**Kick-off: cordless pool cleaning robot for house brands**

We supply pool goods to a large retail group that sells them under its own names and reopens our prices every autumn. It wants a cordless robot that travels by itself over the flat floor of an above-ground pool and collects leaves and sand. Owners of such pools have no socket near the water and won't pay for a wall-climbing machine.

Volume is 50,000 a year. Direct cost must stay under 55 euros without the charger, with room for about 2 % less each year.

**Needs**
- Clean up to 80 m² of floor on one charge: 2.15 hours at 26 W.
- Use the group's existing charger: 12.6 V, 1.5 A, plug 5.5 × 2.1 mm. That means a lithium-ion pack of 11.1 V nominal.
- Hold 0.5 kg of dirt and keep back grains above 0.2 mm.
- Keep the dirt in, but let the water out, as the robot is lifted from the pool.
- Turn back at walls without help, and not repeat one line for the whole run.
- Cross changes of floor slope up to 4°.
- Fit a carton space of 400 × 350 × 210 mm and weigh no more than 4 kg dry. It must sink by itself.
- Take 150 N upward at the lifting point, by hand or with a pole hook. This allows for trapped water.

**Conditions**
- IP68 for the electrics, at 0.3 bar of water pressure.
- Chlorinated water and full sun.
- No 12 mm test finger may reach a moving blade.
- It must stop by itself when out of the water.
- The owner empties and rinses it without tools.

Processes and suppliers are open. Show me the main layout choices and what each does to cost before we order tools.

## Design

## What the pool asks for

Energy: 26 W × 2.15 h = 56 Wh. The charger's 12.6 V means three cells in series; two strings of 3.0 Ah cells give 6.0 Ah, so 11.1 × 6.0 = 66.6 Wh.

Drag: at 0.4 m/s, with about 0.045 m² of frontal area and a drag coefficient of 1, it is 0.5 × 1000 × 0.045 × 0.4² = 3.6 N.

Weight under water: I budget 3.4 kg dry. The flooded robot displaces an estimated 2.6 litres, so 0.8 kg, or 8 N, rests on the floor.

## Pushing 4 N with 8 N of grip

| Choice | Option | Result |
|---|---|---|
| Drive | Geared wheels plus a suction pump | 4 N from 8 N of wheel load needs friction of 0.5 on slippery liner. It also needs a gear motor and another sealed shaft. Rejected. |
| | **The pump's outflow pushes** | Needs no grip; the wheels run free. |
| Reversing | One pump and a diverter | Saves a motor, but needs an actuated valve for 105 L/min in gritty water. Rejected. |
| | **Two equal pumps, used in turn** | One more motor and seal, but only self-acting flaps outside the pumps. |
| Electrics | Separate cans for motors and battery | More large seals and more leads through walls. Rejected. |
| | **One pod for all** | One large seal; the motors hang inside. |

The cost aim decides for free wheels. Both ends use the same pump parts, flaps, castors and wheels.

The white top carries pod, pumps and handle. The tray below is chassis and bin, with a flat filter between them. Water enters by two mouths in the tray, rises through the mesh and leaves as a jet at one end.

## Pump, jet and motor

A Ø50 mm impeller with five backward vanes should move about 105 L/min at 2,400 rpm for 0.07 N·m; this is an estimate to be tested. The duct is about 41 × 19.6 mm near its end, and the outlet's rounded lower corners leave roughly 740 mm² of it. That gives 2.4 m/s and 1.75 kg/s × 2.4 = 4.2 N. Carrying the water that is taken in along at 0.4 m/s costs 0.7 N, so 3.5 N is left: about the drag above, with nothing to spare.

The motor is rated at 0.075 N·m and peaks at 0.095, so the margin is only 7 %. Shaft power is 0.07 × 251 = 17.6 W, which leaves about 8 W of heat. ABS conducts badly, so each motor hangs on an aluminium plate that closes a water-filled well in the pod's lid.

The idle outlet would let water back in. A flap shuts it with a spring of 2 N·mm, which rises to 6 N·mm when open. Hoods in the dome separate outlets and vents from the suction side.

Two bars in each duct leave gaps of about 11 mm, too small for the test finger to pass; their outer ends are 24 mm from the vanes, beyond the reach of its tapered tip. At the pump inlet the bars' tops are only 4 mm above the vanes, and the tip would reach them through such gaps. Six bars and a cross-bar therefore leave gaps of 3.9 mm there. The tip is rounded to a radius of 2 mm, so it dips 2 − √(2² − 1.95²) = 1.6 mm and stops 2.4 mm short of the vanes. This grid leaves about 700 mm² of the inlet open, where three bars would leave 830 mm². That costs some thrust, of which none is spare, so the thrust must be measured.

## Steering without a steering motor

The main wheels stand at mid-length. A castor under each end is set by hand in 2.5° clicks. One click gives 142 / tan 2.5° = 3.25 m of radius when that castor leads, so alternate passes bend.

The castor pins float 6.5 mm upward. The jet tips the robot until the leading pin meets its stop, at atan(6.5/142) = 2.6°. Only that wheel then steers. In a hollow, the two ends together allow 5.2° of slope change with the main wheels still on the floor.

The brush tips are 3.2 mm above the floor. When tipped, the leading ones bend by about 0.4 mm. Thin nylon tufts are essential here: stiff ones would take the load off the guide wheel.

Each main wheel carries two magnets past a reed sensor's place. At 0.4 m/s, or 89 rpm, a pulse comes every 0.34 s; when pulses stop, the controller changes pumps.

## Dirt in, water out

The filter's open area is roughly 0.05 m², so water crosses the 0.178 mm mesh at about 35 mm/s. Suction lifts the frame, and ribs in the dome limit that to 0.1 mm, less than a grain we must hold.

Silicone flaps close the mouths when the pumps stop. Two more under the tray are held shut by suction and open under the water's weight as the robot is lifted. Mesh covers those drains.

Two steel bars, 120 × 30 × 10 mm, weigh 0.57 kg together and lie in the tray floor, far below the pod's air. If the finished robot came out at 3.0 kg, it would float without them: 2.4 kg against 2.5 litres.

## Keeping 0.3 bar out

The pressure puts 0.03 N/mm² × 15,100 mm² = 450 N on the lid. The O-ring is squeezed sideways from 3 to 2.25 mm, or 25 %, so sealing doesn't depend on screws in plastic. Each shaft has a double-lip seal over a grease pocket.

## Lifting 150 N

Four screws tie the handle to the dome: 37.5 N each. If the whole load passed into the tray, each latch would also take 37.5 N. Each Ø3 mm pivot then takes 19 N; even at its 4.5 mm tip that bends it to 19 × 4.5 / 2.65 = 32 MPa, below acetal's yield of about 60 MPa. The hooks have a sloped back, so load draws them tighter.

## Materials and processes at 50,000 a year

| Pieces | Material | Process and what it asks |
|---|---|---|
| Dome, tray | ABS, UV-stable | Injection moulding; 2.8 mm walls, draft, slides for side openings |
| Handle, slider, magnet carrier, pod, casings, strap, outlet flaps, wheels, ballast covers | ABS, UV-stable where the sun reaches it | Injection moulding; cored sections |
| Latches, castor forks, guide wheels, hub caps | Acetal | Injection moulding; springy or sliding pieces |
| Filter frame | PP | Moulded onto die-cut nylon mesh |
| Tyres | TPE | Moulded onto the wheels |
| Impellers; light pipe | PP-GF30; PC | Injection moulding |
| Inlet and drain flaps, port cap; grommet | Silicone; EPDM | Rubber moulding; barbs that strip off |
| Motor plates | Aluminium 5052-H32 | Stamped; bare metal in pool water, to be tested |
| Stub axles, electrodes | Stainless 316 | Cold headed |
| Flap springs | Stainless 301 | Coiled |
| Ballast | Steel S235 | Sawn, powder-coated |
| Gasket, battery pad | Foam | Die-cut |
| Filter mesh, drain strainers | Nylon mesh | Die-cut |
| Boards | FR4 | Etched and placed |

Bought: motors, battery, seals, glands, sockets, wall sensor, magnets, brush strips and stainless fasteners.

## Leads, assembly and rinsing

All electrics are in the top, so no lead crosses the latched seam. Battery, motor and charging leads stay in the pod; the handle's and wall sensor's leads pass glands. Two electrodes in the handle detect air. The handle slider moves a magnet over a reed switch, so nothing that moves passes into the potted electrics.

Motors, board and seals go onto the lid, and battery and socket into the body. The pod is closed before the pumps are fitted outside. Handle and pod are screwed into the dome, and the tray is fitted out separately. The owner opens four latches, lifts off the top, then lifts out the filter. Both wheels carry magnets, so the top goes back either way round.

## Check against the brief

| Target | Verdict |
|---|---|
| 2.15 h at 26 W | To be tested: a new pack gives 66.6 / 26 = 2.6 h, which leaves 16 % for ageing. Cheaper 2.6 Ah cells of the same size would give 57.7 / 26 = 2.2 h, and fall short once aged. |
| 80 m² | To be tested. At 18 m/min, three quarters of the speed above, the 84 mm mouth sweeps 195 m², but passes overlap. |
| Charger, 11.1 V | Met: 3 × 4.2 V = 12.6 V, and the 5.5 × 2.1 mm socket bears 3 A against 1.5 A. The socket is under the pod, so the robot lies on its side or needs an angled plug. |
| 0.5 kg of dirt | To be tested |
| 0.2 mm grains | To be tested: the 0.178 mm mesh holds them, but with 0.1 mm of frame lift only 0.1 mm is left for warping |
| Dirt in, water out | To be tested |
| Turning at walls, varied passes | To be tested; steering relies on an estimated load of little over 1 N |
| 4° slope change | Met in a hollow: 5.2°. Over a crest the brushes drag harder; to be tested. A sharper break may be taken for a wall. |
| 400 × 350 × 210 mm | Met: 352 × 307 × 182 mm |
| 4 kg, sinks | Met on the budget: 3.4 kg against 2.6 litres |
| 150 N lift | To be tested on handle, dome and latches |
| IP68, 0.3 bar | To be tested |
| Chlorine, sun | To be tested |
| 12 mm finger | Met: at the pump inlet the tip stops 4 − 1.6 = 2.4 mm short of the vanes, and in the duct the bars stop it farther off |
| Stops in air | To be tested |
| Tool-free rinsing | Met: four latches open by hand, at an estimated 10 to 30 N each, and the filter lies loose under the top |
| 55 euros | Not costed. Free wheels, repeated end parts, ABS and thread-forming screws serve it. The parts list and the layouts above must be priced before tools are ordered. No saving is shown yet for the 2 % less each year, 1.10 euros in the first; the priced list must name it. |

One leak stays open: seam, hoods and latch windows have no gaskets, and about a tenth of the flow bypasses the mouths there. If the mouths then pick up too little dirt, the seam needs a gasket.

design.py (build123d, millimetres) builds the pieces and their assembly, and ends with product, the parts list, where each made piece names the folder of its shop programs. Its other words: bodies: what moves as one, the first standing still; joins: how the copies of a body hold; joints: a tree, each at 0 in the pose drawn; after: joints that move first; holds_by: the pair that keeps a setting, or hand, or load; lifted: off the floor for this move; stops: copies that meet at the end of a range; followers: pushed along until they touch; rolls: how it runs on the floor; springs: their two ends; cables: drawn only; order: each copy with the way it comes from, and how far; show: about six seconds of the product at work; comes_out: pulls right out; along: threaded on before the wire is fixed; in_place: wound, tied or threaded where it sits; limbs: a latch, tab or flap that bends as part of its piece; yearly: how many are made in a year; spec: the ratings, loads, sizes and flows of such a product; drives: what moves each axis; tools: tool points with their payload. Part 1 of 3:

FILE: design.py
"""Cordless jet-driven pool-floor robot: a white top with pod and two pumps, latched over a filter onto a wheeled tray."""

from functools import cache
from math import cos, exp, radians, sin, tan

from build123d import *


# Both shells are symmetric about x = 0 and y = 0; +x is the nose.
WALL = 2.8
DRAFT = 1
GAP = 0.3
GLUE_PLAY = 0.2
ENDS = (0, 180)
SIDES = (1, -1)
SEAM_Z = 72
BAND_Z = 63
UNDER_Z = 14
FLOOR_Z = UNDER_Z + WALL
SEAM_LIP_IN, SEAM_LIP_T, SEAM_LIP_H, SEAM_LIP_LEAN, SEAM_PLAY = 1.5, 1.2, 2, 8, 0.2  # a lip on the tray locates the dome
WEEP_D, WEEP_Y, WEEP_Z = 2, 50, 68.5

# Girths of the shells: half length, half width, height, height and half width of the ridge, fullness of the corners.
BLUNT = 0.1
DOME_ROWS = (
    (176, 155, SEAM_Z, 0, 40, 0.068),
    (171, 150, 88, 0, 38, 0.066),
    (160, 137, 104, 0, 34, 0.063),
    (143, 118, 118, 1.5, 32, 0.057),
    (124, 96, 129, 7, 34, 0.048),
    (103, 74, 137, 14, 41, 0.034),
    (82, 53, 144, 19, 52, 0.014),
    (58, 33, 151, 20, 60, 0),
    (32, 13, 176, 0, 60, 0),
)
BAND_ROWS = ((175.7, 154.6, BAND_Z, 0, 40, 0.068), DOME_ROWS[0])
HULL_ROWS = (
    (148, 129, UNDER_Z, 0, 40, 0.068),
    (156, 135, 21, 0, 40, 0.068),
    (164.5, 142, 33, 0, 40, 0.068),
    (172, 150, 49, 0, 40, 0.068),
    BAND_ROWS[0],
)

# Hand recess and vents
RECESS_AXES = (84, 64, 44)
RECESS_Z = 175
RECESS_EDGE_R = 5
VENT_X, VENT_W, VENT_PITCH = 85, 3.2, 6.3
VENT_LENGTHS = (13, 18, 21.5, 18, 13)
# A hood in each end of the dome straddles the duct, and walls vents and outlet off from the suction.
# The vents' upper tips stay open behind it and let the air out
HOOD_X, HOOD_T, HOOD_PLAY, HOOD_LIFT = 88.2, 1.2, 0.25, 0.4
HOOD_Z, HOOD_END, HOOD_SLOPE = 96, 165, 14

# Handle; depths are measured inward from its crown
ARCH_R, ARCH_TOP = 160, 182
HANDLE_L, HANDLE_W, HANDLE_T, HANDLE_END_R, HANDLE_CORNER_R = 158, 40, 17, 37, 9
HANDLE_WALL = 2.2
HANDLE_SEAM = 7.5
RIB_Y, RIB_T, RIB_DEPTH, RIB_BELLY, RIB_BELLY_R = 11.6, 1.8, 8.6, 13, 340
HANDLE_SEAM_Z = 153
SEAT_Z = 149
HANDLE_SCREWS = [(x, y) for x in (-71, 71) for y in (-9, 9)]
LEAD_X, LEAD_HOLE = -71, 8.6  # the lead's plug passes it
NOTCH_X, NOTCH_L, NOTCH_Y, NOTCH_Z = 46, 15, -17.5, 174
ELECTRODE_ANGLES, ELECTRODE_DEPTH = (16.4, 19.3), 10.3
ELECTRODE_D, ELECTRODE_L, ELECTRODE_HEAD, ELECTRODE_EDGE_R = 2, 4.5, (3.2, 1.6), 0.9
LIGHT_D, LENS_D, LENS_T = 5, 8, 1.2  # under the handle
TRACK_ANGLE, TRACK_DEPTH = -18.5, 1.2
SLIDER_L, SLIDER_W, SLIDER_T, SLIDER_TRAVEL = 26, 16, 3.8, 9
STEM_D, STEM_FLATS, STEM_L = 6, 5, 4.4
FRICTION_CORD, FRICTION_GAP = 1.5, 1.2
CARRIER_T, CARRIER_REACH = 3, 16
SWITCH_MAGNET = (5, 2)  # 4 mT at the reed when on and 1 mT when off
STRIP_ANGLE, STRIP_DEPTH, STRIP_X = -4, 14.3, 2.5  # the handle's board
STRIP_L, STRIP_W, STRIP_T = 36, 14, 1
REED_X, LED_X, LEAD_PADS_X, PROBE_PADS_X, WIRE_PITCH = -11.5, 7.5, -3.5, 15, 3.6
TROUGH_L, TROUGH_WALL, POT_H, JACKET_IN = 42, 2, 4, 5  # longer than the board, so that the end of the lead's jacket lies in the resin too
GROMMET, GROMMET_Z, GROMMET_FLANGE, GROMMET_GRIP = (6.6, 6), 167.1, 1.2, 0.2  # it dams the lead's notch

# Outlets
FLAP_W, FLAP_BOTTOM, FLAP_SHOULDER = 42, 98.5, 116
FLAP_CORNER_Z, FLAP_CROWN_Z = 131, 135
FLAP_T, FLAP_GAP, FLAP_FLOAT = 3.3, 0.5, 0.2
HINGE_X, HINGE_Z = 126.3, 126
FLAP_PIN = (2, 20)
FLAP_LUG_W, FLAP_LUG_R = 12, 2.4
FLAP_OPEN = 80
# A torsion spring, wound up by 45 degrees as it is fitted, shuts the idle flap with 2 N mm and costs the jet 6 N mm when it is open
SPRING_WIRE, SPRING_R, SPRING_PITCH, SPRING_TURNS, SPRING_FREE = 0.4, 1.35, 0.45, 10, -45
SPRING_LEGS = ((7, 205), (8, 130))  # length and heading: on the duct's roof, on the flap's tail

# Latches; in a latch's frame x points out of the rim and y along it
LATCH_TURN = 59
LATCH_W, LATCH_TOP, LATCH_BOTTOM, LATCH_CURVE = 33, 88.7, 50, 165
PIVOT_X, PIVOT_Z, PIVOT_D, PIVOT_L = -7.8, 83.5, 3, 4.5
WINDOW_X, WINDOW_Z, NOTCH_FLARE = -5.85, 77.5, 23
# The hook rides over a bead under the tray's ledge and lies on its back slope, kept tight by the foam under the pod
LEDGE_X, LEDGE_Z, CATCH_X, CATCH_H, CATCH_LEAD = -6.5, 61.7, -1.9, 0.7, 24
HOOK_SLOPE, HOOK_CREST, HOOK_NOSE, HOOK_LEAD = 19, -3.1, -5.2, 40
LATCH_OPEN = 85

# Main wheels
WHEEL_R, WHEEL_W, WHEEL_FACE = 43, 22, 153
RIM_R, WINDOW_R = 38, 35
SPOKES, SPOKE_W, SPOKE_DEPTH = 6, 14, 12
TREADS, TREAD_W, TREAD_DEPTH = 32, 1.8, 1.2
CAP_D, CAP_T, CAP_FLOOR = 21, 3.6, 1.6
JOURNAL_D, JOURNAL_PLAY = 8, 0.25
AXLE_COLLAR_D, AXLE_COLLAR_T, AXLE_FLATS = 14, 2.2, 12
AXLE_THREAD, AXLE_THREAD_L, AXLE_TAP, AXLE_TAP_L = 6, 14, 4, 9
THRUST_WASHER = (8.4, 16, 1.6)
WELL_R, WELL_Y = 44.5, 127
WHEEL_MAGNET, WHEEL_MAGNET_R = (8, 5), 30  # nearly 3 mT at the wall sensor

# Castors. The jet rocks the robot onto the leading guide wheel, which steers it. Each fork is set by hand, click by click;
# one click bends the pass on a radius of 3.3 m. The wheels' pins float in slots, so that the main wheels still bear
# across a change of slope of 5 degrees.
CASTOR_X, CASTOR_TRAIL, CASTOR_SWING = 152, 10, 20
CASTOR_CLICK, CASTOR_SET = 2.5, (0, 1)  # degrees a click; the clicks of nose and tail as it leaves the works
CASTOR_RISE, CASTOR_DROP, CASTOR_STOP_D = 6.5, 1.5, 5
DETENT_R, DETENT_DEPTH, DETENT_LEAF, DETENT_ROOT = 27, 0.55, (24.8, 2), 32
GUIDE_R, GUIDE_W = 16, 22
GUIDE_PIN, GUIDE_PIN_HEAD, GUIDE_CLIP = (4, 32), (6, 1), (3.2, 7, 0.6)
FORK_W, FORK_T, FORK_Z = 30, 3, 42.5
KINGPIN_D, KINGPIN_TOP, KINGPIN_PLAY = 8, 55, 0.2
BAY_X, BAY_L, BAY_W, BAY_Z = 143.5, 48, 48, 43.5
BAY_ARCH_W, BAY_ARCH_Z, BAY_ARCH_R = 47, 41, 19  # where a bay breaks through the hull, an arch gives the lip a blunt land

# Pod and pumps
PUMP_X, PUMP_Y = 52, 26
POD_R, POD_WALL, POD_BOTTOM = 26, 3, 22
POD_FLOOR_Z = POD_BOTTOM + POD_WALL
POD_L, POD_W = 2 * (PUMP_X + POD_R), 2 * (PUMP_Y + POD_R)
LID_L, LID_W, LID_R, LID_Z = 190, 136, 30, 95
DECK_Z = LID_Z + POD_WALL
# The pod's O-ring is squeezed sideways, between the lid's spigot and the body's bore, so that it asks nothing of the screws
CORD_D, GROOVE_W, GROOVE_DEPTH, GROOVE_TOP = 3, 4.2, 2.25, 93.5
SPIGOT_IN, SPIGOT_T, SPIGOT_H = POD_WALL + GAP, 2.4, 9
CHEEK_L, CHEEK_T, CHEEK_H, CHEEK_PLAY = 100, 2.2, 6, 0.1  # the lid's cheeks keep the body's long walls from giving way
BEAD_Z, BEAD_OUT = 86.3, 3.2
GASKET_T, GASKET_FITTED = 4, 3  # foam between the pod's bead and the filter's collar
LID_RIBS, END_RIB_Y, LID_RIB_T, LID_RIB_H = (-30, -12, 12, 30), -16, 1.8, 6
LID_SCREWS = [(0, 62), (0, -62), *((x, y) for x in (-88, 88) for y in (-46, 46))]
HANGERS = [(x, y) for x in (-44, 44) for y in (-77, 77)]
HANGER_Z, HANGER_T = 117, 2.5
GLAND_AT, GLAND_D, GLAND_H = (48, -32), 12, 21
PORT_AT, PORT_RING_D, PORT_RING_H = (52, -26), 22, 5
CAP_SKIN, TETHER_L = 2, 38
MOTOR_D, MOTOR_L, MOTOR_BOSS, MOTOR_HOLES = 36, 50, (13, 4), 25
PLATE_T, PLATE_Z, PLATE_HOLES, PLATE_TURN = 2, 83, 44, -45
# Each motor's plate closes a well in the floor of its pump, so that the water takes the motor's heat
COOLER_Y, COOLER_D, COOLER_OUTSIDE, COOLER_RING, COOLER_GROOVE = -14, 15, 23.4, (18, 1.5), (17.2, 21.2, 1.15)
SHAFT_D, SHAFT_SEAT, SHAFT_FLAT, SHAFT_THREAD, SHIM = 5, 4, 1.5, 3, (4, 8, 0.5)
SEAL_D, SEAL_T = 16, 6
IMPELLER_D, IMPELLER_Z, IMPELLER_H, IMPELLER_HUB, VANES = 50, 99.5, 17, 7, 5
# Radius and angle along a vane, swept back to 16 degrees at its tip: about 105 L/min for 0.07 N m at PUMP_RPM
VANE = ((14, 34), (19.5, 0), (IMPELLER_D / 2 - 1.4, -28))
PUMP_RPM = 2400
VOLUTE_R, VOLUTE_GROWTH, VOLUTE_H, EYE_D = 32, 4, 20, 36
CASING_WALL, DUCT_W, THROAT_X, DUCT_SPLAY = 2.5, 36, 90, 3.5
GUARD_PITCH, GUARD_L = 12.4, 10
GRID_BARS, GRID_PITCH, GRID_BAR_W = 6, 5.4, 1.5  # across the inlet; a test finger's tip dips 1.6 mm between them, and the vanes lie 4 mm down
CASING_EARS = [(20.5, 35.5), (-39.3, -27.5), (24, -50.4)]
EAR_H, EAR_T = 9, 2
BATTERY = (57, 71, 38)  # with its protection board at one end
PAD_T, PAD_FITTED = 4, 2.8
STRAP_W, STRAP_T, STRAP_Y, STRAP_Z = 24, 2, 42.5, 33
BOARD_L, BOARD_W, BOARD_T, BOARD_Z = 56, 84, 1.6, 86
BOARD_HOLES = [(x, y) for x in (-12, 12) for y in (-37, 37)]
SENSOR, SENSOR_Y, SENSOR_Z, SENSOR_HOLES = (23, 14, 6), -111, 83, 14
LEAD_D = 3.5
COUPLING_D, COUPLING_L, COUPLING_SPIGOT, COUPLING_Y = 8, 25, (5.5, 7), 94
CLIP_W, CLIP_T, CLIP_REACH = 10, 1.2, 12
DESICCANT, DESICCANT_AT = (30, 24, 8), (-50, 26)

# JST side-entry sockets: pitch, width beyond the pins, height, length behind and before the pins
SERIES = {"VH": (3.96, 3.9, 8.5, 2, 13.4), "XH": (2.5, 4.9, 6.1, 2.3, 9.2), "PH": (2, 3.9, 4.8, 1.4, 6.2)}
PLUG_OUT = 3
# Series, pins, the board's end and the place along it: battery, two motors, handle, wall sensor, charger
SOCKETS = {"J1": ("VH", 3, 180, 17), "J2": ("XH", 4, 0, 3), "J3": ("XH", 4, 180, 3), "J4": ("PH", 4, 180, 30), "J5": ("PH", 2, 0, 30), "J6": ("XH", 2, 0, 17)}

# Inside the tray
FILTER_Z, FILTER_T, FILTER_RIM_Z = LEDGE_Z + WALL, 2.5, 74.5
FILTER_INSET, FILTER_SEAT, FILTER_BAND, FILTER_SPOKES = 3.8, 5.2, 9, 14
FILTER_LIFT, ARCH_STEP, ARCH_LEDGE_X = 0.1, 2, 45
MESH_T, MESH_MARGIN = 0.3, 2
COLLAR_GAP = 0.5
MOUTH_X, MOUTH_L, MOUTH_W, MOUTH_Z = 100, 17, 84, 38
INLET_TAIL_X, INLET_TAILS, INLET_T = 87, (-33, -11, 11, 33), 1.5  # the flap bridges its mouth under the water in the robot as it is lifted out
DRAIN_Y, DRAIN_L, DRAIN_W = 110, 56, 14
DRAIN_TAIL_Y, DRAIN_TAILS, DRAIN_T = 97.5, (-24, 0, 24), 1.5
TAIL_D, TAIL_BARB, TAIL_L = 3.2, 4.2, 8  # the soft flaps' tails are pulled through plain holes
BALLAST, BALLAST_Y, COVER_LIP = (120, 30, 10), 77, 1.2
# The brushes stand inboard of the mouths, which meet the dirt first; the leading brush's thin tufts bend on the floor and leave the load to the leading guide wheel
BRUSH_X, BRUSH_Z, BRUSH_L, BRUSH_HOLES, BRUSH_TUFTS = 78, 3.2, 120, 110, 20
TUFT_D, TUFT_FILAMENTS, FILAMENT_D = 1.3, 100, 0.1
BRUSH_SCREWS = [(BRUSH_X, s * BRUSH_HOLES / 2) for s in SIDES]

# Thread-forming screws: diameter, pilot, clearance hole, boss
SMALL = (2.2, 1.7, 2.6, 5)
MEDIUM = (2.9, 2.3, 3.3, 6.5)
LARGE = (3.5, 2.8, 4, 7.5)


def lean(height, draft=DRAFT):
    return abs(height) * tan(radians(draft))


def post(d, z0, z1, draft=DRAFT):
    """A round boss, pin or hole, d across at z0, that narrows toward z1."""
    plane = Plane((0, 0, z0), z_dir=(0, 0, z1 - z0))
    if not draft:
        return Solid.make_cylinder(d / 2, abs(z1 - z0), plane)
    return Solid.make_cone(d / 2, d / 2 - lean(z1 - z0, draft), abs(z1 - z0), plane)


def pilot(size, z0, z1):
    """The hole for a thread-forming screw, from its mouth at z0."""
    return post(size[1] + 0.08, z0, z1, DRAFT / 2)


def block(length, width, z0, z1, r=0, draft=DRAFT):
    """A block with corners of radius r, length x width at z0, that narrows toward z1."""
    if draft < 0:
        more = lean(z1 - z0, -draft)
        return block(length + 2 * more, width + 2 * more, z1, z0, r and r + more, -draft)
    with BuildPart() as body:
        with BuildSketch():
            Rectangle(length, width)
            if r:
                fillet(vertices(), r)
        extrude(amount=abs(z1 - z0), taper=draft)
    return body.solid().moved(Plane((0, 0, z0), x_dir=(1, 0, 0), z_dir=(0, 0, z1 - z0)).location)


def pod_form(out, z0, z1, draft=DRAFT):
    """A block that stands off the pod's wall by out."""
    return block(POD_L + 2 * out, POD_W + 2 * out, z0, z1, POD_R + out, draft)


def girth(row, turn):
    half_l, half_w, z, ridge, ridge_w, full = row
    t = radians(turn)
    swell = 1 + full * sin(2 * t) ** 2 * (1 + BLUNT * cos(2 * t))
    y = half_w * swell * sin(t)
    return Vector(half_l * swell * cos(t), y, z + ridge * exp(-abs(y / ridge_w) ** 2.5))


def hoop(rows, k, inset=0):
    """Girth k of a shell as a closed curve, inset under the surface. Level girths stay level."""
    points = []
    for turn in (90 + 360 * i / 48 for i in range(48)):
        along = girth(rows[k], turn + 1) - girth(rows[k], turn - 1)
        up = girth(rows[min(k + 1, len(rows) - 1)], turn) - girth(rows[max(k - 1, 0)], turn)
        normal = along.cross(up).normalized()
        level = Vector(normal.X, normal.Y)
        if not rows[k][3]:
            normal = level / level.length**2 if rows[k][2] < RECESS_Z else Vector(0, 0, 1)
        points.append(girth(rows[k], turn) - normal * inset)
    return Wire([Edge.make_spline(points, periodic=True, parameters=list(range(49)))])


@cache
def shell_form(rows, inset=0):
    return Solid.make_loft([hoop(rows, k, inset) for k in range(len(rows))])


def rim_form(inset, z0, z1, draft=DRAFT):
    """A block inside the seam's outline that narrows toward z1."""
    half_l, half_w, _, *rest = DOME_ROWS[0]
    ends = sorted([(z0, inset), (z1, inset + lean(z1 - z0, draft))])
    rows = [(half_l, half_w, z, *rest) for z, _ in ends]
    return Solid.make_loft([hoop(rows, k, under) for k, (_, under) in enumerate(ends)], ruled=True)


@cache
def recess_form(out=0):
    with BuildPart() as recess:
        Sphere(1, rotation=(0, -90, 90))
        scale(by=tuple(half + out for half in RECESS_AXES))
    return recess.part.moved(Pos(0, 0, RECESS_Z))


def handle_plan(out, z0, z1, draft=DRAFT):
    """The handle seen from above, with its round ends, grown by out."""
    tip, half = HANDLE_L / 2, HANDLE_W / 2 + 0.4 + out
    corner = tip - HANDLE_END_R + ((HANDLE_END_R + out) ** 2 - half**2) ** 0.5
    with BuildPart() as plan:
        with BuildSketch(Plane.XY.offset(z0)):
            with BuildLine():
                for s in SIDES:
                    ThreePointArc((s * corner, -s * half), (s * (tip + out), 0), (s * corner, s * half))
                    Line((s * corner, s * half), (-s * corner, s * half))
            make_face()
            fillet(vertices(), HANDLE_CORNER_R + out)
        extrude(amount=abs(z1 - z0), dir=(0, 0, z1 - z0), taper=draft)
    return plan.part


def on_arch(angle, depth=0):
    """A place in the handle, with z pointing out of the arch."""
    return Pos(0, 0, ARCH_TOP - ARCH_R) * Rot(0, angle, 0) * Pos(0, 0, ARCH_R - depth)


def arch_cylinder(depth):
    """All that lies deeper under the handle's crown than depth."""
    return Solid.make_cylinder(ARCH_R - depth, 4 * HANDLE_W, Plane((0, -2 * HANDLE_W, ARCH_TOP - ARCH_R), x_dir=(0, 0, -1), z_dir=(0, 1, 0)))


@cache
def arch_form(half, inset=0):
    """The handle's "top" or "base" as a bent bar; with an inset, the room in it."""
    start = Plane(on_arch(-36, HANDLE_SEAM))
    with BuildPart() as bar:
        with BuildSketch(Plane(start.origin, x_dir=start.y_dir, z_dir=start.x_dir)):
            if half == "top":
                Ellipse(HANDLE_W / 2 - inset, HANDLE_SEAM - inset)
                split(bisect_by=Plane.XZ, keep=Keep.BOTTOM)
            else:
                w, deep = HANDLE_W / 2 - inset, HANDLE_T - HANDLE_SEAM - inset
                Polygon((w, 0), (-w, 0), (-w + lean(deep, 8), -deep), (w - lean(deep, 8), -deep), align=None)
                fillet(vertices().group_by(Axis.Y)[0], 7 - inset)
        revolve(axis=Axis((0, 0, ARCH_TOP - ARCH_R), (0, 1, 0)), revolution_arc=72)
    return bar.part


def outlet_form(out, x0=112, x1=185):
    """The shield shape of an outlet as it runs along x; it widens outward."""
    wires = []
    for x in (x0, x1):
        grow = out + (x - 140) * tan(radians(DRAFT / 2))
        half, corner, at = FLAP_W / 2 + grow, FLAP_CORNER_Z + grow, Plane.YZ.offset(x)
        with BuildLine(at) as shield:
            ThreePointArc((half, corner), (0, FLAP_CROWN_Z + grow), (-half, corner))
            Line((-half, corner), (-half, FLAP_SHOULDER))
            EllipticalCenterArc((0, FLAP_SHOULDER), half, FLAP_SHOULDER - FLAP_BOTTOM + grow, start_angle=180, arc_size=180)
            Line((half, FLAP_SHOULDER), (half, corner))
        wires.append(shield.wire())
    return Solid.make_loft(wires, ruled=True)


def wheel_arch(r, y0, y1=170):
    """The arch over a main wheel, open to the ground, from y0 outward."""
    half, tilt = r + lean(y1 - WELL_Y, DRAFT / 2), radians(DRAFT)
    crown = [(s * half * cos(tilt), half * sin(tilt)) for s in SIDES]
    feet = [(s * (half / cos(tilt) + lean(WHEEL_R)), -WHEEL_R) for s in SIDES]
    with BuildPart() as arch:
        with BuildSketch():
            with BuildLine():
                ThreePointArc(crown[0], (0, half), crown[1])
                Polyline(crown[1], feet[1], feet[0], crown[0])
            make_face()
        extrude(amount=y1 - y0, taper=DRAFT / 2)
    return arch.solid().moved(Pos(0, y1, WHEEL_R) * Rot(90, 0, 0))


def on_rim(turn):
    """A place on the seam's outline, at the ground, with x pointing outward."""
    at, along = girth(DOME_ROWS[0], turn), girth(DOME_ROWS[0], turn + 1) - girth(DOME_ROWS[0], turn - 1)
    return Plane((at.X, at.Y, 0), x_dir=(along.Y, -along.X, 0), z_dir=(0, 0, 1)).location


BOTH_ENDS = [Rot(0, 0, turn) for turn in ENDS]
LATCHES = [on_rim(turn) for turn in (LATCH_TURN, 180 - LATCH_TURN, 180 + LATCH_TURN, -LATCH_TURN)]
PUMPS = [end * Pos(PUMP_X, PUMP_Y) for end in BOTH_ENDS]
MOTORS = [pump * Rot(0, 0, PLATE_TURN) for pump in PUMPS]
PLATE_SCREWS = [(-PLATE_HOLES / 2, 0), (PLATE_HOLES / 2, 0), (PLATE_HOLES / 2, 2 * COOLER_Y)]
COOLERS = [motor * Pos(PLATE_HOLES / 2, COOLER_Y) for motor in MOTORS]
TRACK = on_arch(TRACK_ANGLE, TRACK_DEPTH)
TROUGH_X = on_arch(STRIP_ANGLE, STRIP_DEPTH).position.X
STRIP = on_arch(STRIP_ANGLE, STRIP_DEPTH) * Pos(STRIP_X, 0)
LEAD_NOTCH = Pos(TROUGH_X - TROUGH_L / 2, 0, GROMMET_Z) * Rot(0, -90, 0)
ELECTRODES = [on_arch(angle, ELECTRODE_DEPTH).position for angle in ELECTRODE_ANGLES]


PIVOT_SLOT, PIVOT_LIP, PIVOT_END = PIVOT_D / 2 + 0.1, 0.6, LATCH_W / 2 + PIVOT_L
WINDOW_Y, SEAT_END_Y, NOTCH_END_Y = LATCH_W / 2 + GAP, LATCH_W / 2 + 1.6, PIVOT_END + 0.2
NOTCH_BACK, LIP_X = PIVOT_X - PIVOT_SLOT, PIVOT_X + PIVOT_SLOT


def flared(back, half, front, z0=PIVOT_Z - 5, z1=PIVOT_Z + 5):
    """A prism that widens toward the outside, as the notches do."""
    wide = half + lean(front - back, NOTCH_FLARE)
    with BuildPart() as prism:
        with BuildSketch(Plane.XY.offset(z0)):
            Polygon((back, -half), (front, -wide), (front, wide), (back, half), align=None)
        extrude(amount=z1 - z0)
    return prism.part


def pivot_notches(outside=8):
    """The seats of a latch's pivots. The flared mouth bows the latch's head until the pivots' ends spring in behind its lips."""
    roof, floor, opens = PIVOT_Z + PIVOT_SLOT, PIVOT_Z - PIVOT_SLOT, lean(outside - PIVOT_X)
    with BuildPart() as plan:
        add([flared(NOTCH_BACK - 0.2, SEAT_END_Y, outside), flared(LIP_X, PIVOT_END - PIVOT_LIP, outside)])
    with BuildPart() as notches:
        with BuildSketch(Plane.XZ):
            with Locations((PIVOT_X, PIVOT_Z)):
                Circle(PIVOT_SLOT)
            Polygon((PIVOT_X, floor), (outside, floor - opens), (outside, roof + opens), (LIP_X + GAP, roof), (PIVOT_X, roof), align=None)
        extrude(amount=100, both=True)
        add(plan.part, mode=Mode.INTERSECT)
    return notches.part


def latch_window(side):
    """The opening for a latch's head: its "outer" part widens upward, its "inner" part downward."""
    top, reach = LATCH_TOP + 0.5, 12
    with BuildPart() as window:
        if side == "outer":
            add(block(2 * reach, 2 * WINDOW_Y, WINDOW_Z, top, draft=-DRAFT))
        else:
            add(block(2 * reach, 2 * WINDOW_Y, top, WINDOW_Z, draft=-DRAFT))
        split(bisect_by=Plane.YZ, keep=Keep.TOP if side == "outer" else Keep.BOTTOM)
    return window.part.moved(Pos(WINDOW_X, 0))


def lip_windows():
    """The openings behind the lips."""
    with BuildPart() as windows:
        with Locations(((NOTCH_BACK + LIP_X) / 2, 0)):
            add(block(LIP_X - NOTCH_BACK, 2 * NOTCH_END_Y, PIVOT_Z + PIVOT_SLOT, PIVOT_Z - 5, draft=0))
        add(flared(NOTCH_BACK - 0.2, SEAT_END_Y, 0), mode=Mode.SUBTRACT)
    return windows.part


def pivot_bearings():
    """What carries a latch's pivots inside the dome, with feet that hold the filter down."""
    inner, outer, back = WINDOW_Y + 0.3, NOTCH_END_Y + 1.4, NOTCH_BACK - 1.8
    with BuildPart() as bearings:
        for s in SIDES:
            with Locations((back + 8, s * (inner + outer) / 2)):
                add(block(16, outer - inner, PIVOT_Z - 3.6, 102, draft=-DRAFT / 2))
            with Locations((back + 8, s * (inner + 0.7))):
                add(block(15.8, 1.3, PIVOT_Z - 3, FILTER_RIM_Z + FILTER_LIFT, draft=DRAFT / 2))
    return bearings.part


@cache
def vent_slots():
    with BuildPart() as slots:
        for k, length in enumerate(VENT_LENGTHS):
            with Locations((VENT_X + length / 2, (k - len(VENT_LENGTHS) // 2) * VENT_PITCH)):
                add(block(length + 0.4, VENT_W + 0.4, 170, 138, VENT_W / 2))
        add(shell_form(DOME_ROWS, WALL + 0.2), mode=Mode.SUBTRACT)
    return slots.part


def hood_form(out, back, top, draft):
    """The room over a duct from x = back onward, grown by out; it narrows upward."""
    knee, wires = THROAT_X + 6.5, []
    for z in (HOOD_Z - 2, top):
        grow = out - (z - HOOD_Z) * tan(radians(draft))
        half = DUCT_W / 2 + CASING_WALL + HOOD_PLAY + grow
        side = [(back - grow, half), (knee, half), (HOOD_END, half + lean(HOOD_END - knee, DUCT_SPLAY))]
        wires.append(Wire.make_polygon([*[(x, -y, z) for x, y in side], *[(x, y, z) for x, y in side[::-1]]]))
    return Solid.make_loft(wires, ruled=True)


def hood():
    roof = DECK_Z + VOLUTE_H + CASING_WALL
    with BuildPart() as walls:
        add(hood_form(HOOD_T, HOOD_X, 165, -DRAFT / 2))
        add([hood_form(0, HOOD_X, 166, DRAFT / 2), hood_form(0, HOOD_X - 5, roof + HOOD_LIFT, DRAFT / 2)], mode=Mode.SUBTRACT)
        split(bisect_by=Plane((HOOD_END, 0, HOOD_Z), z_dir=(lean(1, HOOD_SLOPE), 0, 1)))
    return walls.part


@cache
def dome_skin():
    """The dome as a solid, with its hand recess and the handle's seats."""
    with BuildPart() as skin:
        add(shell_form(DOME_ROWS))
        add(recess_form(), mode=Mode.SUBTRACT)
        fillet([e for e in edges() if e.center().Z > RECESS_Z - RECESS_AXES[2] + 5], RECESS_EDGE_R)
        add(handle_plan(GAP, SEAT_Z, 190, -DRAFT), mode=Mode.SUBTRACT)  # flat seats, whose corners show beside the handle
    return skin.part


@cache
def dome_room():
    """The space under the dome's skin."""
    with BuildPart() as room:
        add(shell_form(DOME_ROWS, WALL))
        add(rim_form(SEAM_LIP_IN - SEAM_PLAY, SEAM_Z, SEAM_Z + SEAM_LIP_H + GAP, SEAM_LIP_LEAN))
        add(recess_form(WALL), mode=Mode.SUBTRACT)
        with Locations(*BOTH_ENDS):
            add(hood(), mode=Mode.SUBTRACT)
        add(handle_plan(GAP + WALL, SEAT_Z - WALL, 190, -DRAFT), mode=Mode.SUBTRACT)
        with Locations(*LATCHES):
            add(pivot_bearings(), mode=Mode.SUBTRACT)
        with Locations(*[on_rim(end + s * 20) * Pos(-4.5, 0) for end in ENDS for s in SIDES]):  # ribs that hold the filter down against the suction
            add(block(8, 1.3, FILTER_RIM_Z + FILTER_LIFT, 98, draft=-DRAFT / 2), mode=Mode.SUBTRACT)
        with Locations(*HANGERS):  # bosses for the pod
            add(post(LARGE[3], HANGER_Z, 145, -DRAFT), mode=Mode.SUBTRACT)
            add(pilot(LARGE, HANGER_Z, HANGER_Z + 14))
    return room.part


def latch_openings():
    with BuildPart() as openings:
        add([latch_window("outer"), latch_window("inner"), pivot_notches(), *lip_windows().solids()])
    return openings.part


def dome_arch():
    return wheel_arch(WELL_R + WALL + GAP, WELL_Y - WALL)


@cache
def make_dome():
    with BuildPart() as dome:
        add(dome_skin())
        add(dome_room(), mode=Mode.SUBTRACT)
        with Locations(*BOTH_ENDS):
            add([outlet_form(FLAP_GAP), *vent_slots().solids(), dome_arch()], mode=Mode.SUBTRACT)
        with Locations(*LATCHES):
            add(latch_openings(), mode=Mode.SUBTRACT)
        add(seat_holes(), mode=Mode.SUBTRACT)
    return dome.part


def seat_holes():
    """Holes for the handle's screws and lead."""
    with BuildPart() as holes:
        with Locations(*HANDLE_SCREWS):
            add(post(MEDIUM[2], SEAT_Z - 4, SEAT_Z + HANDLE_WALL + 0.5, 0))
        with Locations((LEAD_X, 0)):
            add(post(LEAD_HOLE, SEAT_Z - 4, SEAT_Z + HANDLE_WALL + 0.5, 0))
    return holes.part


def well_inside_y(z):
    """The drafted inner face of a wheel housing at height z."""
    return WELL_Y - 2.5 - lean(WHEEL_R + WELL_R + WALL - z, DRAFT / 2)


def wheel_housing():
    """Its inner wall steps out at the filter's seat, and shoulders carry the seat along its flanks."""
    with BuildPart() as housing:
        add(wheel_arch(WELL_R + WALL, WELL_Y - 5))
        with Locations((0, WELL_Y + 15)):
            add(block(2 * ARCH_LEDGE_X, 40, FILTER_Z, WHEEL_R + 10, draft=-DRAFT))
        split(bisect_by=Plane((0, well_inside_y(0), 0), z_dir=(0, 1, -lean(1, DRAFT / 2))))
        with Locations((0, well_inside_y(FILTER_Z) + ARCH_STEP - 5)):
            add(block(4 * WELL_R, 10, FILTER_Z, 100, draft=-DRAFT / 2), mode=Mode.SUBTRACT)
    return housing.part


def latch_pocket(out):
    """The pocket under a latch's ledge, grown by out; a bead hangs from its roof."""
    roof = LEDGE_Z + (out or CATCH_H)
    with BuildPart() as pocket:
        with Locations((LEDGE_X + 10, 0)):
            add(block(20 + 2 * out, LATCH_W + 3 + 2 * out, roof, 30, 1 + out, -DRAFT))
        if not out:
            with BuildSketch(Plane.XZ):
                with Locations((CATCH_X, LEDGE_Z)):
                    Polygon((0, 0), (1 / lean(1, CATCH_LEAD), 1), (-1 / lean(1, HOOK_SLOPE), 1), align=None)
            revolve(axis=Axis((-LATCH_CURVE, 0, 0), (0, 0, 1)), mode=Mode.SUBTRACT)
    return pocket.part


def bay_arch():
    with BuildPart() as arch:
        with BuildSketch(Plane.YZ.offset(BAY_X)):
            RectangleRounded(BAY_ARCH_W, 2 * BAY_ARCH_Z, BAY_ARCH_R)
        extrude(amount=BAY_L)
        split(bisect_by=Plane.XY)
    return arch.part


def tray_hollows(out=0):
    """What opens downward in the tray: the collar round the pod, castor bays, suction mouths and latch ledges."""
    mouth_near, mouth_far = POD_L / 2 + 4.4, MOUTH_X + MOUTH_L / 2 + 1.5
    with BuildPart() as hollows:
        add(pod_form(COLLAR_GAP + out, FILTER_Z + (0 if out else 1), 0, -DRAFT))
        for end in BOTH_ENDS:
            with Locations(end * Pos(BAY_X, 0)):
                add(block(BAY_L + 2 * out + 0.8, BAY_W + 2 * out + 0.8, 0, BAY_Z + out, 16 + out))
            with Locations(end * Pos((mouth_near + mouth_far) / 2, 0)):
                add(block(mouth_far - mouth_near + 2 * out + 0.5, MOUTH_W + 3.5 + 2 * out, 0, MOUTH_Z - WALL + out, 4 + out))
        with Locations(*LATCHES):
            add(latch_pocket(out))
        if not out:
            with Locations(*BOTH_ENDS):
                add(bay_arch())
    return hollows.part


def castor_stops():
    return [(Pos(CASTOR_X, 0) * Rot(0, 0, -s * CASTOR_SWING) * Pos(-CASTOR_TRAIL, s * (FORK_W + CASTOR_STOP_D - 0.1) / 2)).position for s in SIDES]


@cache
def hull_form(inset=0):
    """The tray as a solid, or what lies inset under its skin."""
    with BuildPart() as hull:
        add([shell_form(HULL_ROWS, inset), shell_form(BAND_ROWS, inset)])
        if inset:
            split(bisect_by=Plane.XY.offset(UNDER_Z + inset))
    return hull.part


@cache
def tray_room():
    """The bin."""
    with BuildPart() as seat:  # a step in the wall, which closes the gap round the filter
        add(block(400, 400, FILTER_Z, 45, draft=0))
        add(rim_form(FILTER_SEAT, FILTER_Z, 45), mode=Mode.SUBTRACT)
    with BuildPart() as room:
        add(hull_form(WALL))
        add(seat.part, mode=Mode.SUBTRACT)
        add(tray_hollows(WALL), mode=Mode.SUBTRACT)
        with Locations(*BOTH_ENDS):
            add(wheel_housing(), mode=Mode.SUBTRACT)
    return room.part


@cache
def tray_arches():
    """The wheel housings, where they rise into the dome."""
    with BuildPart() as arches:
        with Locations(*BOTH_ENDS):
            add(wheel_housing())
        add(shell_form(DOME_ROWS, GAP), mode=Mode.INTERSECT)
    return arches.part


def seam_lip():
    with BuildPart() as lip:
        add(rim_form(SEAM_LIP_IN, SEAM_Z, SEAM_Z + SEAM_LIP_H, SEAM_LIP_LEAN))
        add(rim_form(SEAM_LIP_IN + SEAM_LIP_T, SEAM_Z - 1, SEAM_Z + SEAM_LIP_H + 1, 0), mode=Mode.SUBTRACT)
    return lip.part


def weep_hole():
    """It drains the gutter round the filter."""
    return post(WEEP_D, 165.5, 200, 0).moved(Pos(0, WEEP_Y, WEEP_Z) * Rot(0, 90, 0))


@cache
def make_tray():
    with BuildPart() as tray:
        add([hull_form(), *tray_arches().solids(), seam_lip()])
        with Locations(*BOTH_ENDS):
            add(wheel_well(), mode=Mode.SUBTRACT)
        add(tray_room(), mode=Mode.SUBTRACT)
        add(tray_hollows(), mode=Mode.SUBTRACT)
        with Locations(*BOTH_ENDS):
            add(tray_fittings())
            add(tray_openings(), mode=Mode.SUBTRACT)
        add(weep_hole(), mode=Mode.SUBTRACT)
    return tray.part


def wheel_well():
    with BuildPart() as well:
        add(wheel_arch(WELL_R, WELL_Y))
        with Locations((0, WELL_Y + ARCH_STEP - 5)):  # it follows the step in the housing
            add(block(4 * WELL_R, 10, FILTER_Z - WALL, 100, draft=0), mode=Mode.SUBTRACT)
        with Locations(Pos(0, WELL_Y, WHEEL_R) * Rot(90, 0, 0)):  # the axle's hole
            add(post(AXLE_THREAD + 0.3, 0, WELL_Y - well_inside_y(WHEEL_R) + 0.2, 0))
    return well.part


def detent_notch():
    """The V of one click, behind the kingpin."""
    tip = DETENT_R + DETENT_DEPTH
    with BuildSketch() as notch:
        Polygon((-tip, 0), (1 - tip, -1), (1 - tip, 1), align=None)
    return notch.sketch


def detent_rack():
    """A notched arc under the bay's roof, about the kingpin."""
    reach = CASTOR_SWING + CASTOR_CLICK
    with BuildPart() as rack:
        with BuildSketch(Plane.XY.offset(BAY_Z)):
            Circle(DETENT_R + 2.2)
            Circle(DETENT_R, mode=Mode.SUBTRACT)
            Polygon((0, 0), (-40, lean(40, reach)), (-40, -lean(40, reach)), align=None, mode=Mode.INTERSECT)
            with PolarLocations(0, round(2 * CASTOR_SWING / CASTOR_CLICK) + 1, -CASTOR_SWING, 2 * CASTOR_SWING, endpoint=True):
                add(detent_notch(), mode=Mode.SUBTRACT)
        extrude(amount=-FORK_T)
    return rack.part


def tray_fittings():
    """Castor boss, rack and stops, brush bosses and ballast pocket of one half of the tray."""
    length, width, high = BALLAST
    with BuildPart() as fittings:
        with Locations((CASTOR_X, 0)):
            add([post(KINGPIN_D + 5.5, BAY_Z + 1, KINGPIN_TOP - KINGPIN_PLAY), detent_rack()])
        with Locations(*castor_stops()):
            add(post(CASTOR_STOP_D, BAY_Z + 1, FORK_Z - FORK_T))
        with Locations(*BRUSH_SCREWS):
            add(post(MEDIUM[3], FLOOR_Z - 1, UNDER_Z + 12))
        with Locations((0, BALLAST_Y)):
            add(block(length + 5, width + 5, FLOOR_Z - 1, FLOOR_Z + high + COVER_LIP, 2.5))
            add(block(length + 2 * GAP, width + 2 * GAP, FLOOR_Z, FLOOR_Z + high + 2, draft=-DRAFT), mode=Mode.SUBTRACT)
    return fittings.part


def tray_openings():
    """Kingpin bore, inlet, drain windows, holes for the flaps' tails and pilot holes of one half of the tray."""
    with BuildPart() as openings:
        with Locations((CASTOR_X, 0)):
            add(post(KINGPIN_D + 0.45, BAY_Z - 1, KINGPIN_TOP, DRAFT / 2))
        with Locations((MOUTH_X, 0)):
            add(block(MOUTH_L, MOUTH_W, MOUTH_Z - WALL - 1, MOUTH_Z + 1, 3))
        with Locations((0, DRAIN_Y)), GridLocations(DRAIN_L / 5 + 0.6, 0, 5, 1):
            add(block(DRAIN_L / 5 - 2.4, DRAIN_W, UNDER_Z - 1, FLOOR_Z + 1, 2))
        with Locations(*[(INLET_TAIL_X, y, MOUTH_Z - WALL) for y in INLET_TAILS], *[(x, DRAIN_TAIL_Y, UNDER_Z) for x in DRAIN_TAILS]):
            add(post(TAIL_D, -1, WALL + 1, 0))
        with Locations(*BRUSH_SCREWS):
            add(pilot(MEDIUM, UNDER_Z - 1, UNDER_Z + 10))
    return openings.part


def handle_half(half, inset=0):
    """A handle shell as a solid, or the room in it, with its ends and the electrodes' notch."""
    z0, z1, notch_z = (145, 190, 160) if half == "top" else (190, SEAT_Z + inset, NOTCH_Z)
    with BuildPart() as body:
        add(arch_form(half, inset))
        add(handle_plan(lean(z0 - HANDLE_SEAM_Z) - inset, z0, z1), mode=Mode.INTERSECT)
        with Locations((NOTCH_X, NOTCH_Y - 5)):
            add(block(NOTCH_L + 2 * inset, 10 + 2 * inset, notch_z, z1, 0.8 + inset, -DRAFT), mode=Mode.SUBTRACT)
    return body.part


def make_handle_top():
    boss = MEDIUM[3]
    track_l, foot = SLIDER_L + SLIDER_TRAVEL + 1, SEAT_Z + HANDLE_WALL
    tilt = radians(TRACK_ANGLE)
    slot_l = (STEM_D + SLIDER_TRAVEL) * cos(tilt) + HANDLE_WALL * abs(sin(tilt)) + 0.05
    slot_at = (TRACK * Pos(0, 0, -HANDLE_WALL / 2)).position
    with BuildPart() as room:
        add(handle_half("top", HANDLE_WALL))
        with Locations(TRACK):  # a flat pad under the track
            add(block(track_l + 10, SLIDER_W + 7, 1, -HANDLE_WALL, 9, 25), mode=Mode.SUBTRACT)
    with BuildPart() as under_ribs:
        add(arch_cylinder(RIB_DEPTH))
        with Locations((0, 0, ARCH_TOP - RIB_BELLY - RIB_BELLY_R)):
            Cylinder(RIB_BELLY_R, 2 * HANDLE_W, rotation=(90, 0, 0), mode=Mode.INTERSECT)
    with BuildPart() as ribs:  # deepest in the middle, where the hook pulls
        with GridLocations(0, 2 * RIB_Y, 1, 2):
            add(block(2 * HANDLE_SCREWS[-1][0] + 1, RIB_T + 0.2, ARCH_TOP, foot, draft=DRAFT / 2))
        add(under_ribs.part, mode=Mode.SUBTRACT)
    with BuildPart() as bosses:
        with Locations(*HANDLE_SCREWS):
            add(post(boss - 0.5, foot, 170, -DRAFT))
        add(ribs.part)
        add(arch_cylinder(2), mode=Mode.INTERSECT)
    with BuildPart() as top:
        add(handle_half("top"))
        add(room.part, mode=Mode.SUBTRACT)
        add(bosses.part)
        with Locations(*HANDLE_SCREWS):
            add(pilot(MEDIUM, foot, foot + 9.8), mode=Mode.SUBTRACT)
        with Locations(TRACK):
            add(block(track_l, SLIDER_W + 0.6, 0, 3, SLIDER_W / 2 - 1, -22), mode=Mode.SUBTRACT)
        with Locations(slot_at):
            add(block(slot_l, STEM_FLATS + GAP, -4, 4, draft=0), mode=Mode.SUBTRACT)
    return top.part


def trough(out, high):
    """The potting trough round the handle's board, up to high over the board's underside."""
    with BuildPart() as body:
        with Locations((TROUGH_X, 0)):
            add(block(TROUGH_L + 2 * out, STRIP_W + 1.5 + 2 * out, 158, 178, 1.5 + out, DRAFT if out else -DRAFT))
        split(bisect_by=Plane(STRIP).offset(high), keep=Keep.BOTTOM)
    return body.part


@cache
def handle_base_room():
    with BuildPart() as walls:
        add(trough(TROUGH_WALL, POT_H + 0.4))
        add(trough(0, POT_H + 1), mode=Mode.SUBTRACT)
        with Locations(*[STRIP * Pos(s * 13.5, 0) for s in SIDES]):  # ribs under the board
            add(block(2.4, STRIP_W + 3, -3, 0, draft=8))
        with Locations(Pos(LEAD_NOTCH.position)):  # a notch for the lead's grommet
            add(block(3 * TROUGH_WALL, GROMMET[0] - GROMMET_GRIP - 0.1, 0.1 - GROMMET[1] / 2, GROMMET[1], draft=-DRAFT), mode=Mode.SUBTRACT)
    with BuildPart() as room:
        add(handle_half("base", HANDLE_WALL))
        add(walls.part, mode=Mode.SUBTRACT)
    return room.part


def electrode_holes():
    with BuildPart() as holes:
        with Locations(*[Pos(at.X, NOTCH_Y - 1, at.Z) * Rot(-90, 0, 0) for at in ELECTRODES]):
            add(post(ELECTRODE_D + GLUE_PLAY, 0, 4.5, 0))
    return holes.part


LIGHT_Z = ARCH_TOP - HANDLE_T


def light_hole():
    return post(LIGHT_D + GLUE_PLAY, LIGHT_Z - 1, LIGHT_Z + HANDLE_WALL + 0.2, 0)


def make_handle_base():
    with BuildPart() as base:
        add(handle_half("base"))
        add(handle_base_room(), mode=Mode.SUBTRACT)
        add(seat_holes(), mode=Mode.SUBTRACT)
        add(electrode_holes(), mode=Mode.SUBTRACT)
        add(light_hole(), mode=Mode.SUBTRACT)
    return base.part


def stem_section(play=0):
    with BuildSketch() as section:
        Circle(STEM_D / 2 + play)
        Rectangle(2 * STEM_D, STEM_FLATS + 2 * play, mode=Mode.INTERSECT)
    return section.sketch


def make_slider():
    with BuildPart() as slider:
        add(block(SLIDER_L, SLIDER_W, 0, SLIDER_T, SLIDER_W / 2 - 1, 3))
        fillet(faces().sort_by(Axis.Z)[-1].edges(), 1.8)
        with GridLocations(15, 0, 2, 1):  # cored out
            add(block(5.5, 9, 0, SLIDER_T - 2, 2.5), mode=Mode.SUBTRACT)
        with BuildSketch(Plane.XY.offset(SLIDER_T - 0.2)):  # grip ribs
            with GridLocations(4.4, 0, 4, 1):
                SlotOverall(10.5, 2.4, rotation=90)
        extrude(amount=1.1, taper=25)
        extrude(stem_section(), amount=-STEM_L, taper=DRAFT / 2)
        add(pilot(SMALL, -STEM_L, SLIDER_T - 1.6), mode=Mode.SUBTRACT)
    return slider.part


def make_magnet_carrier():
    key = STEM_L - HANDLE_WALL - FRICTION_GAP
    with BuildPart() as carrier:
        with BuildSketch():
            SlotCenterToCenter(CARRIER_REACH, 10.5)
        extrude(amount=-CARRIER_T, taper=DRAFT)
        with Locations((-CARRIER_REACH / 2, 0)):
            add(extrude(stem_section(0.08), amount=-key, mode=Mode.PRIVATE), mode=Mode.SUBTRACT)
            add(post(SMALL[2], 0, -CARRIER_T, 0), mode=Mode.SUBTRACT)
        with Locations((CARRIER_REACH / 2, 0)):
            add(post(SWITCH_MAGNET[0] + GLUE_PLAY, 0, -SWITCH_MAGNET[1], 0), mode=Mode.SUBTRACT)
    return carrier.part


def make_light_pipe():
    """It shines down into the hand recess."""
    with BuildPart() as pipe:
        add(post(LENS_D, 0, -LENS_T))
        fillet(faces().sort_by(Axis.Z)[0].edges(), LENS_T - 0.3)
        add(post(LIGHT_D, 0, HANDLE_WALL, 0))
    return pipe.part


def make_lead_grommet():
    """Its flange lies inside the trough, on z = 0."""
    width, high = GROMMET
    with BuildPart() as grommet:
        add([block(high, width + 2 * GROMMET_FLANGE, 0, -GROMMET_FLANGE, draft=0), block(high, width, 0, TROUGH_WALL + 0.4, draft=0)])
        add(post(LEAD_D - GROMMET_GRIP, -GROMMET_FLANGE, 2 * TROUGH_WALL, 0), mode=Mode.SUBTRACT)
    return grommet.part


def make_electrode():
    head_d, head_h = ELECTRODE_HEAD
    with BuildPart() as electrode:
        add(post(head_d, 0, head_h, 0))
        fillet(faces().sort_by(Axis.Z)[-1].edges(), ELECTRODE_EDGE_R)
        add(post(ELECTRODE_D, 0, -ELECTRODE_L, 0))
    return electrode.part


def make_outlet_flap():
    """Its origin is the middle of its hinge."""
    r, arm = FLAP_PIN[0] / 2, 2.4
    home = Pos(-HINGE_X, 0, -HINGE_Z)
    with BuildPart() as clips:  # they snap on the pin
        with Locations(*[Pos(0, s * (FLAP_LUG_W / 2 + FLAP_FLOAT + 1.58)) * Rot(0, 90, 0) for s in SIDES]):
            add(block(2 * arm, 3, -2.2, 12, draft=-DRAFT))
        with BuildSketch(Plane.XZ):
            Circle(r)
            mouth = [(-2.5, r + 0.4), (-1.3, r - 0.2), (0, r - 0.2), (0, 0.55), (2.6, 0.5)]
            Polygon(*[(x, -z) for x, z in mouth], *mouth[::-1], align=None)
        extrude(amount=FLAP_W, both=True, mode=Mode.SUBTRACT)
        with Locations(*[Pos(0, s * (FLAP_PIN[1] / 2 + GAP + 0.8)) * Rot(0, 90, 0) for s in SIDES]):  # cheeks keep the pin from walking out
            add(block(2 * arm, 1.5, -1.5, 12, draft=-DRAFT))
    with BuildPart() as behind:
        add(shell_form(DOME_ROWS, FLAP_T).moved(home))
        add(clips.part, mode=Mode.SUBTRACT)
    with BuildPart() as flap:
        add(outlet_form(0).moved(home))
        add(shell_form(DOME_ROWS).moved(home), mode=Mode.INTERSECT)
        add(behind.part, mode=Mode.SUBTRACT)
    return flap.part


def spring_path():
    """The wire's middle line about the hinge, seen along y: the tip and root of each leg, and the degrees of coil between them."""
    (roof_l, roof_way), (tail_l, tail_way) = SPRING_LEGS
    wrap = 360 * SPRING_TURNS + (tail_way - roof_way - 180) % 360
    half = SPRING_PITCH * wrap / 720
    roots = [Vector(SPRING_R, 0, z).rotate(Axis.Z, turn) for z, turn in ((-half, roof_way + 90), (half, tail_way - 90))]
    tips = [root + Vector(length, 0).rotate(Axis.Z, heading) for root, (length, heading) in zip(roots, SPRING_LEGS)]
    return tips, roots, wrap


def make_flap_spring():
    tips, roots, _ = spring_path()
    r = SPRING_WIRE / 2
    with BuildPart() as spring:
        add(post(2 * (SPRING_R + r), roots[0].Z - r - 0.02, roots[1].Z + r + 0.02, 0))  # the coils as a plain ring
        for tip, root in zip(tips, roots):
            with BuildSketch(Plane(tip, z_dir=root - tip)):
                Circle(r)
            extrude(amount=(root - tip).length - 0.1)
        add(post(2 * (SPRING_R - r), -FLAP_LUG_W, FLAP_LUG_W, 0), mode=Mode.SUBTRACT)
    return spring.part


LATCH_FACE = [(-6, LATCH_TOP), (-2.6, 83.5), (0.8, 77.5), (2.3, 72), (1.9, 71.4), (2.4, 70.8), (2.3, 61), (0.6, 51), (-0.2, LATCH_BOTTOM)]

def latch_width():
    return block(60, LATCH_W, -11, 4, draft=0.75).moved(Pos(0, 0, SEAM_Z) * Rot(0, 90, 0))


def make_latch():
    crest, root = [(x, LEDGE_Z + (CATCH_X - x) * lean(1, HOOK_SLOPE)) for x in (HOOK_CREST, 0.2)]
    nose = crest[1] - lean(HOOK_CREST - HOOK_NOSE, HOOK_LEAD)
    hook, head = [(-0.2, nose - 2.6), (HOOK_NOSE + 0.2, nose - 0.7), (HOOK_NOSE, nose), crest, root], (-8.4, LATCH_TOP + 0.35)
    with BuildPart() as latch:
        with BuildSketch(Plane.XZ):
            with BuildLine():
                Spline(LATCH_FACE[:4])
                Polyline(LATCH_FACE[3:6])
                Spline(LATCH_FACE[5:8])
                Polyline(*LATCH_FACE[7:], (-1.5, LATCH_BOTTOM + 0.6), *hook, (0.3, SEAM_Z))
                Spline((0.3, SEAM_Z), (-1.2, 78), (-4.6, 82.6), head)
                Line(head, LATCH_FACE[0])
            make_face()
        add(revolve(axis=Axis((-LATCH_CURVE, 0, 0), (0, 0, 1)), mode=Mode.PRIVATE))
        for s in SIDES:  # cheeks
            with BuildSketch(Plane.XZ.offset(s * (LATCH_W / 2 - 2.6))):
                with Locations((PIVOT_X, PIVOT_Z)):
                    Circle(PIVOT_D / 2 + 0.5)
                    Polygon((-0.7, -1.85), (6, -4.6), (3.4, 0.4), (1, 3.2), (-0.4, 1.9), align=None)
            extrude(amount=s * 3)
        add(latch_width(), mode=Mode.INTERSECT)
        for s in SIDES:  # pivots
            with BuildSketch(Plane.XZ.offset(s * (LATCH_W / 2 - 1))):
                with Locations((PIVOT_X, PIVOT_Z)):
                    Circle(PIVOT_D / 2)
            extrude(amount=s * (PIVOT_L + 1))
    return latch.part


WHEEL_RECESS = CAP_T + GAP
MAGNET_SEATS = [(0, s * WHEEL_MAGNET_R) for s in SIDES]


def make_wheel():
    """The outer face lies on z = 0."""
    face, web, flange, hub = 2.5, 1.8, 1.5, JOURNAL_D + 5.5
    with BuildPart() as hollow:  # the spokes are channels, open to the inside
        with PolarLocations(0, SPOKES // 2, 30, 180):
            add(block(2 * RIM_R, SPOKE_W - 2 * web, -SPOKE_DEPTH - 1, -face))
        add(post(2 * WINDOW_R, -WHEEL_W, -SPOKE_DEPTH, DRAFT / 2))
        add(post(2 * WINDOW_R - 0.02, -WHEEL_W, 0, DRAFT / 2), mode=Mode.INTERSECT)
        add(post(CAP_D + 5, 0, -WHEEL_RECESS - 2.2), mode=Mode.SUBTRACT)
        add(post(hub, 0, -WHEEL_W + 0.1, DRAFT / 2), mode=Mode.SUBTRACT)
        with Locations(*MAGNET_SEATS):
            add(post(SPOKE_W - 2.8, 0, -WHEEL_W + 0.5, DRAFT / 2), mode=Mode.SUBTRACT)
    with BuildSketch() as windows:
        Circle(WINDOW_R)
        with PolarLocations(0, SPOKES // 2, 30, 180):
            Rectangle(2 * RIM_R, SPOKE_W, mode=Mode.SUBTRACT)
        fillet(vertices(), 1.2)
    with BuildPart() as wheel:
        add(post(2 * RIM_R + 2 * lean(WHEEL_W, DRAFT / 2), -WHEEL_W, 0, DRAFT / 2))
        add(post(2 * RIM_R + 4, -WHEEL_W, -WHEEL_W + flange))
        add(hollow.part, mode=Mode.SUBTRACT)
        extrude(windows.sketch, amount=-SPOKE_DEPTH, taper=DRAFT, mode=Mode.SUBTRACT)
        with BuildSketch():  # a groove along each spoke
            with PolarLocations(23, SPOKES, 30):
                SlotOverall(18, 4.2)
        extrude(amount=-0.8, taper=35, mode=Mode.SUBTRACT)
        add(post(CAP_D + 1, 0, -WHEEL_RECESS), mode=Mode.SUBTRACT)
        add([post(JOURNAL_D + JOURNAL_PLAY, -SPOKE_DEPTH, z, -DRAFT / 2) for z in (0, -WHEEL_W)], mode=Mode.SUBTRACT)
        with Locations(*MAGNET_SEATS):
            add(post(WHEEL_MAGNET[0] + GLUE_PLAY, -WHEEL_W + 0.5 + WHEEL_MAGNET[1], -WHEEL_W, -DRAFT / 2), mode=Mode.SUBTRACT)
            add(post(WHEEL_MAGNET[0] - 0.8, -WHEEL_W, -face, DRAFT / 2), mode=Mode.SUBTRACT)
    return wheel.part


TYRE_W, TYRE_SHOULDER = WHEEL_W - 1.5, 2.5


def make_tyre():
    """It is moulded onto the rim."""
    with BuildPart() as tyre:
        with BuildSketch(Plane.XZ):
            slope = lean(TYRE_W, DRAFT / 2)
            Polygon((RIM_R, 0), (RIM_R + slope, -TYRE_W), (WHEEL_R - slope, -TYRE_W), (WHEEL_R, -TYRE_SHOULDER), (WHEEL_R, 0), align=None)
            fillet(vertices().group_by(Axis.Y)[-1].sort_by(Axis.X)[-1], TYRE_SHOULDER - 0.1)
        revolve(axis=Axis.Z)
        with PolarLocations(WHEEL_R, TREADS, 180 / TREADS):
            add(block(2 * TREAD_DEPTH + 0.4, TREAD_W, 1, -WHEEL_W, draft=-DRAFT / 2), mode=Mode.SUBTRACT)
    return tyre.part


def make_hub_cap():
    with BuildPart() as cap:
        add(post(CAP_D, 0, CAP_T))
        fillet(faces().sort_by(Axis.Z)[-1].edges(), 0.7)
        add(post(9, CAP_T, CAP_FLOOR), mode=Mode.SUBTRACT)
        add(post(AXLE_TAP + GAP, 0, CAP_T, 0), mode=Mode.SUBTRACT)
    return cap.part


AXLE_END = WHEEL_FACE - CAP_T - WELL_Y
AXLE_PILOT, AXLE_PILOT_L = 3.3, 12
AXLE_NECK, AXLE_EDGE = (5.35, 1.2), 0.6


def make_stub_axle():
    """The collar's seat lies on z = 0."""
    thread, neck, journal, edge = AXLE_THREAD / 2, AXLE_NECK[0] / 2, JOURNAL_D / 2, AXLE_EDGE
    with BuildPart() as axle:
        with BuildSketch(Plane.XZ):
            Polygon(
                (0, -AXLE_THREAD_L), (thread - edge, -AXLE_THREAD_L), (thread, edge - AXLE_THREAD_L), (thread, -AXLE_NECK[1]), (neck, -AXLE_NECK[1]), (neck, 0),
                (journal, 0), (journal, AXLE_END - edge), (journal - edge, AXLE_END), (0, AXLE_END), align=None,
            )
        revolve(axis=Axis.Z)
        with BuildSketch():
            RegularPolygon(AXLE_FLATS / 2, 6, major_radius=False)
        extrude(amount=AXLE_COLLAR_T)
        with Locations((0, 0, AXLE_END)):
            Hole(AXLE_TAP / 2, AXLE_TAP_L)
            Hole(AXLE_PILOT / 2, AXLE_PILOT_L)
    return axle.part


def fork_slots():
    """The guide wheel's pin floats in them."""
    with BuildPart() as slots:
        with BuildSketch(Plane.XZ):
            with Locations((-CASTOR_TRAIL, GUIDE_R + (CASTOR_RISE - CASTOR_DROP) / 2)):
                SlotOverall(CASTOR_RISE + CASTOR_DROP + GUIDE_PIN[0], GUIDE_PIN[0] + 0.2, rotation=90)
        extrude(amount=FORK_W, both=True)
    return slots.part


def make_castor_fork():
    """Its origin is on the ground under the kingpin."""
    nose, tail, eye, low = 6.5, -CASTOR_TRAIL - 6.5, 5.5, GUIDE_R - CASTOR_DROP
    leaf_r, leaf_t = DETENT_LEAF
    with BuildPart() as fork:
        with BuildSketch(Plane.XZ):
            with Locations((-CASTOR_TRAIL, low)):
                Circle(eye)
            with Locations(((nose + tail) / 2, FORK_Z - FORK_T / 2)):
                Rectangle(nose - tail, FORK_T)
            Polygon((tail, FORK_Z - FORK_T), (-CASTOR_TRAIL - eye + 0.1, low - 1), (-CASTOR_TRAIL + eye - 0.4, low - 2), (nose, FORK_Z - FORK_T), align=None)
        extrude(amount=FORK_W, both=True)
        add(block(60, FORK_W, FORK_Z, 0, draft=DRAFT / 2), mode=Mode.INTERSECT)
        add(block(60, GUIDE_W + 1.4, FORK_Z - FORK_T, 0, draft=-DRAFT / 2), mode=Mode.SUBTRACT)
        with BuildSketch(Plane.XY.offset(FORK_Z)):  # a leaf on an arm presses its tooth into the tray's rack
            SlotArc(Edge.make_circle(leaf_r, start_angle=180 - DETENT_ROOT + 1, end_angle=182), leaf_t)
            with PolarLocations(leaf_r - 5, 1, 180 - DETENT_ROOT):
                SlotOverall(10.4 + leaf_t, 3.4)
            tip = DETENT_R + DETENT_DEPTH
            Polygon((-tip, 0), (1 - tip, -1), (-leaf_r, -1), (-leaf_r, 1), (1 - tip, 1), align=None)
        extrude(amount=-FORK_T)
        add([post(KINGPIN_D + 4, FORK_Z, BAY_Z), post(KINGPIN_D + 0.2, FORK_Z, KINGPIN_TOP, DRAFT / 2)])
        add([pilot(LARGE, KINGPIN_TOP, FORK_Z), fork_slots()], mode=Mode.SUBTRACT)
    return fork.part
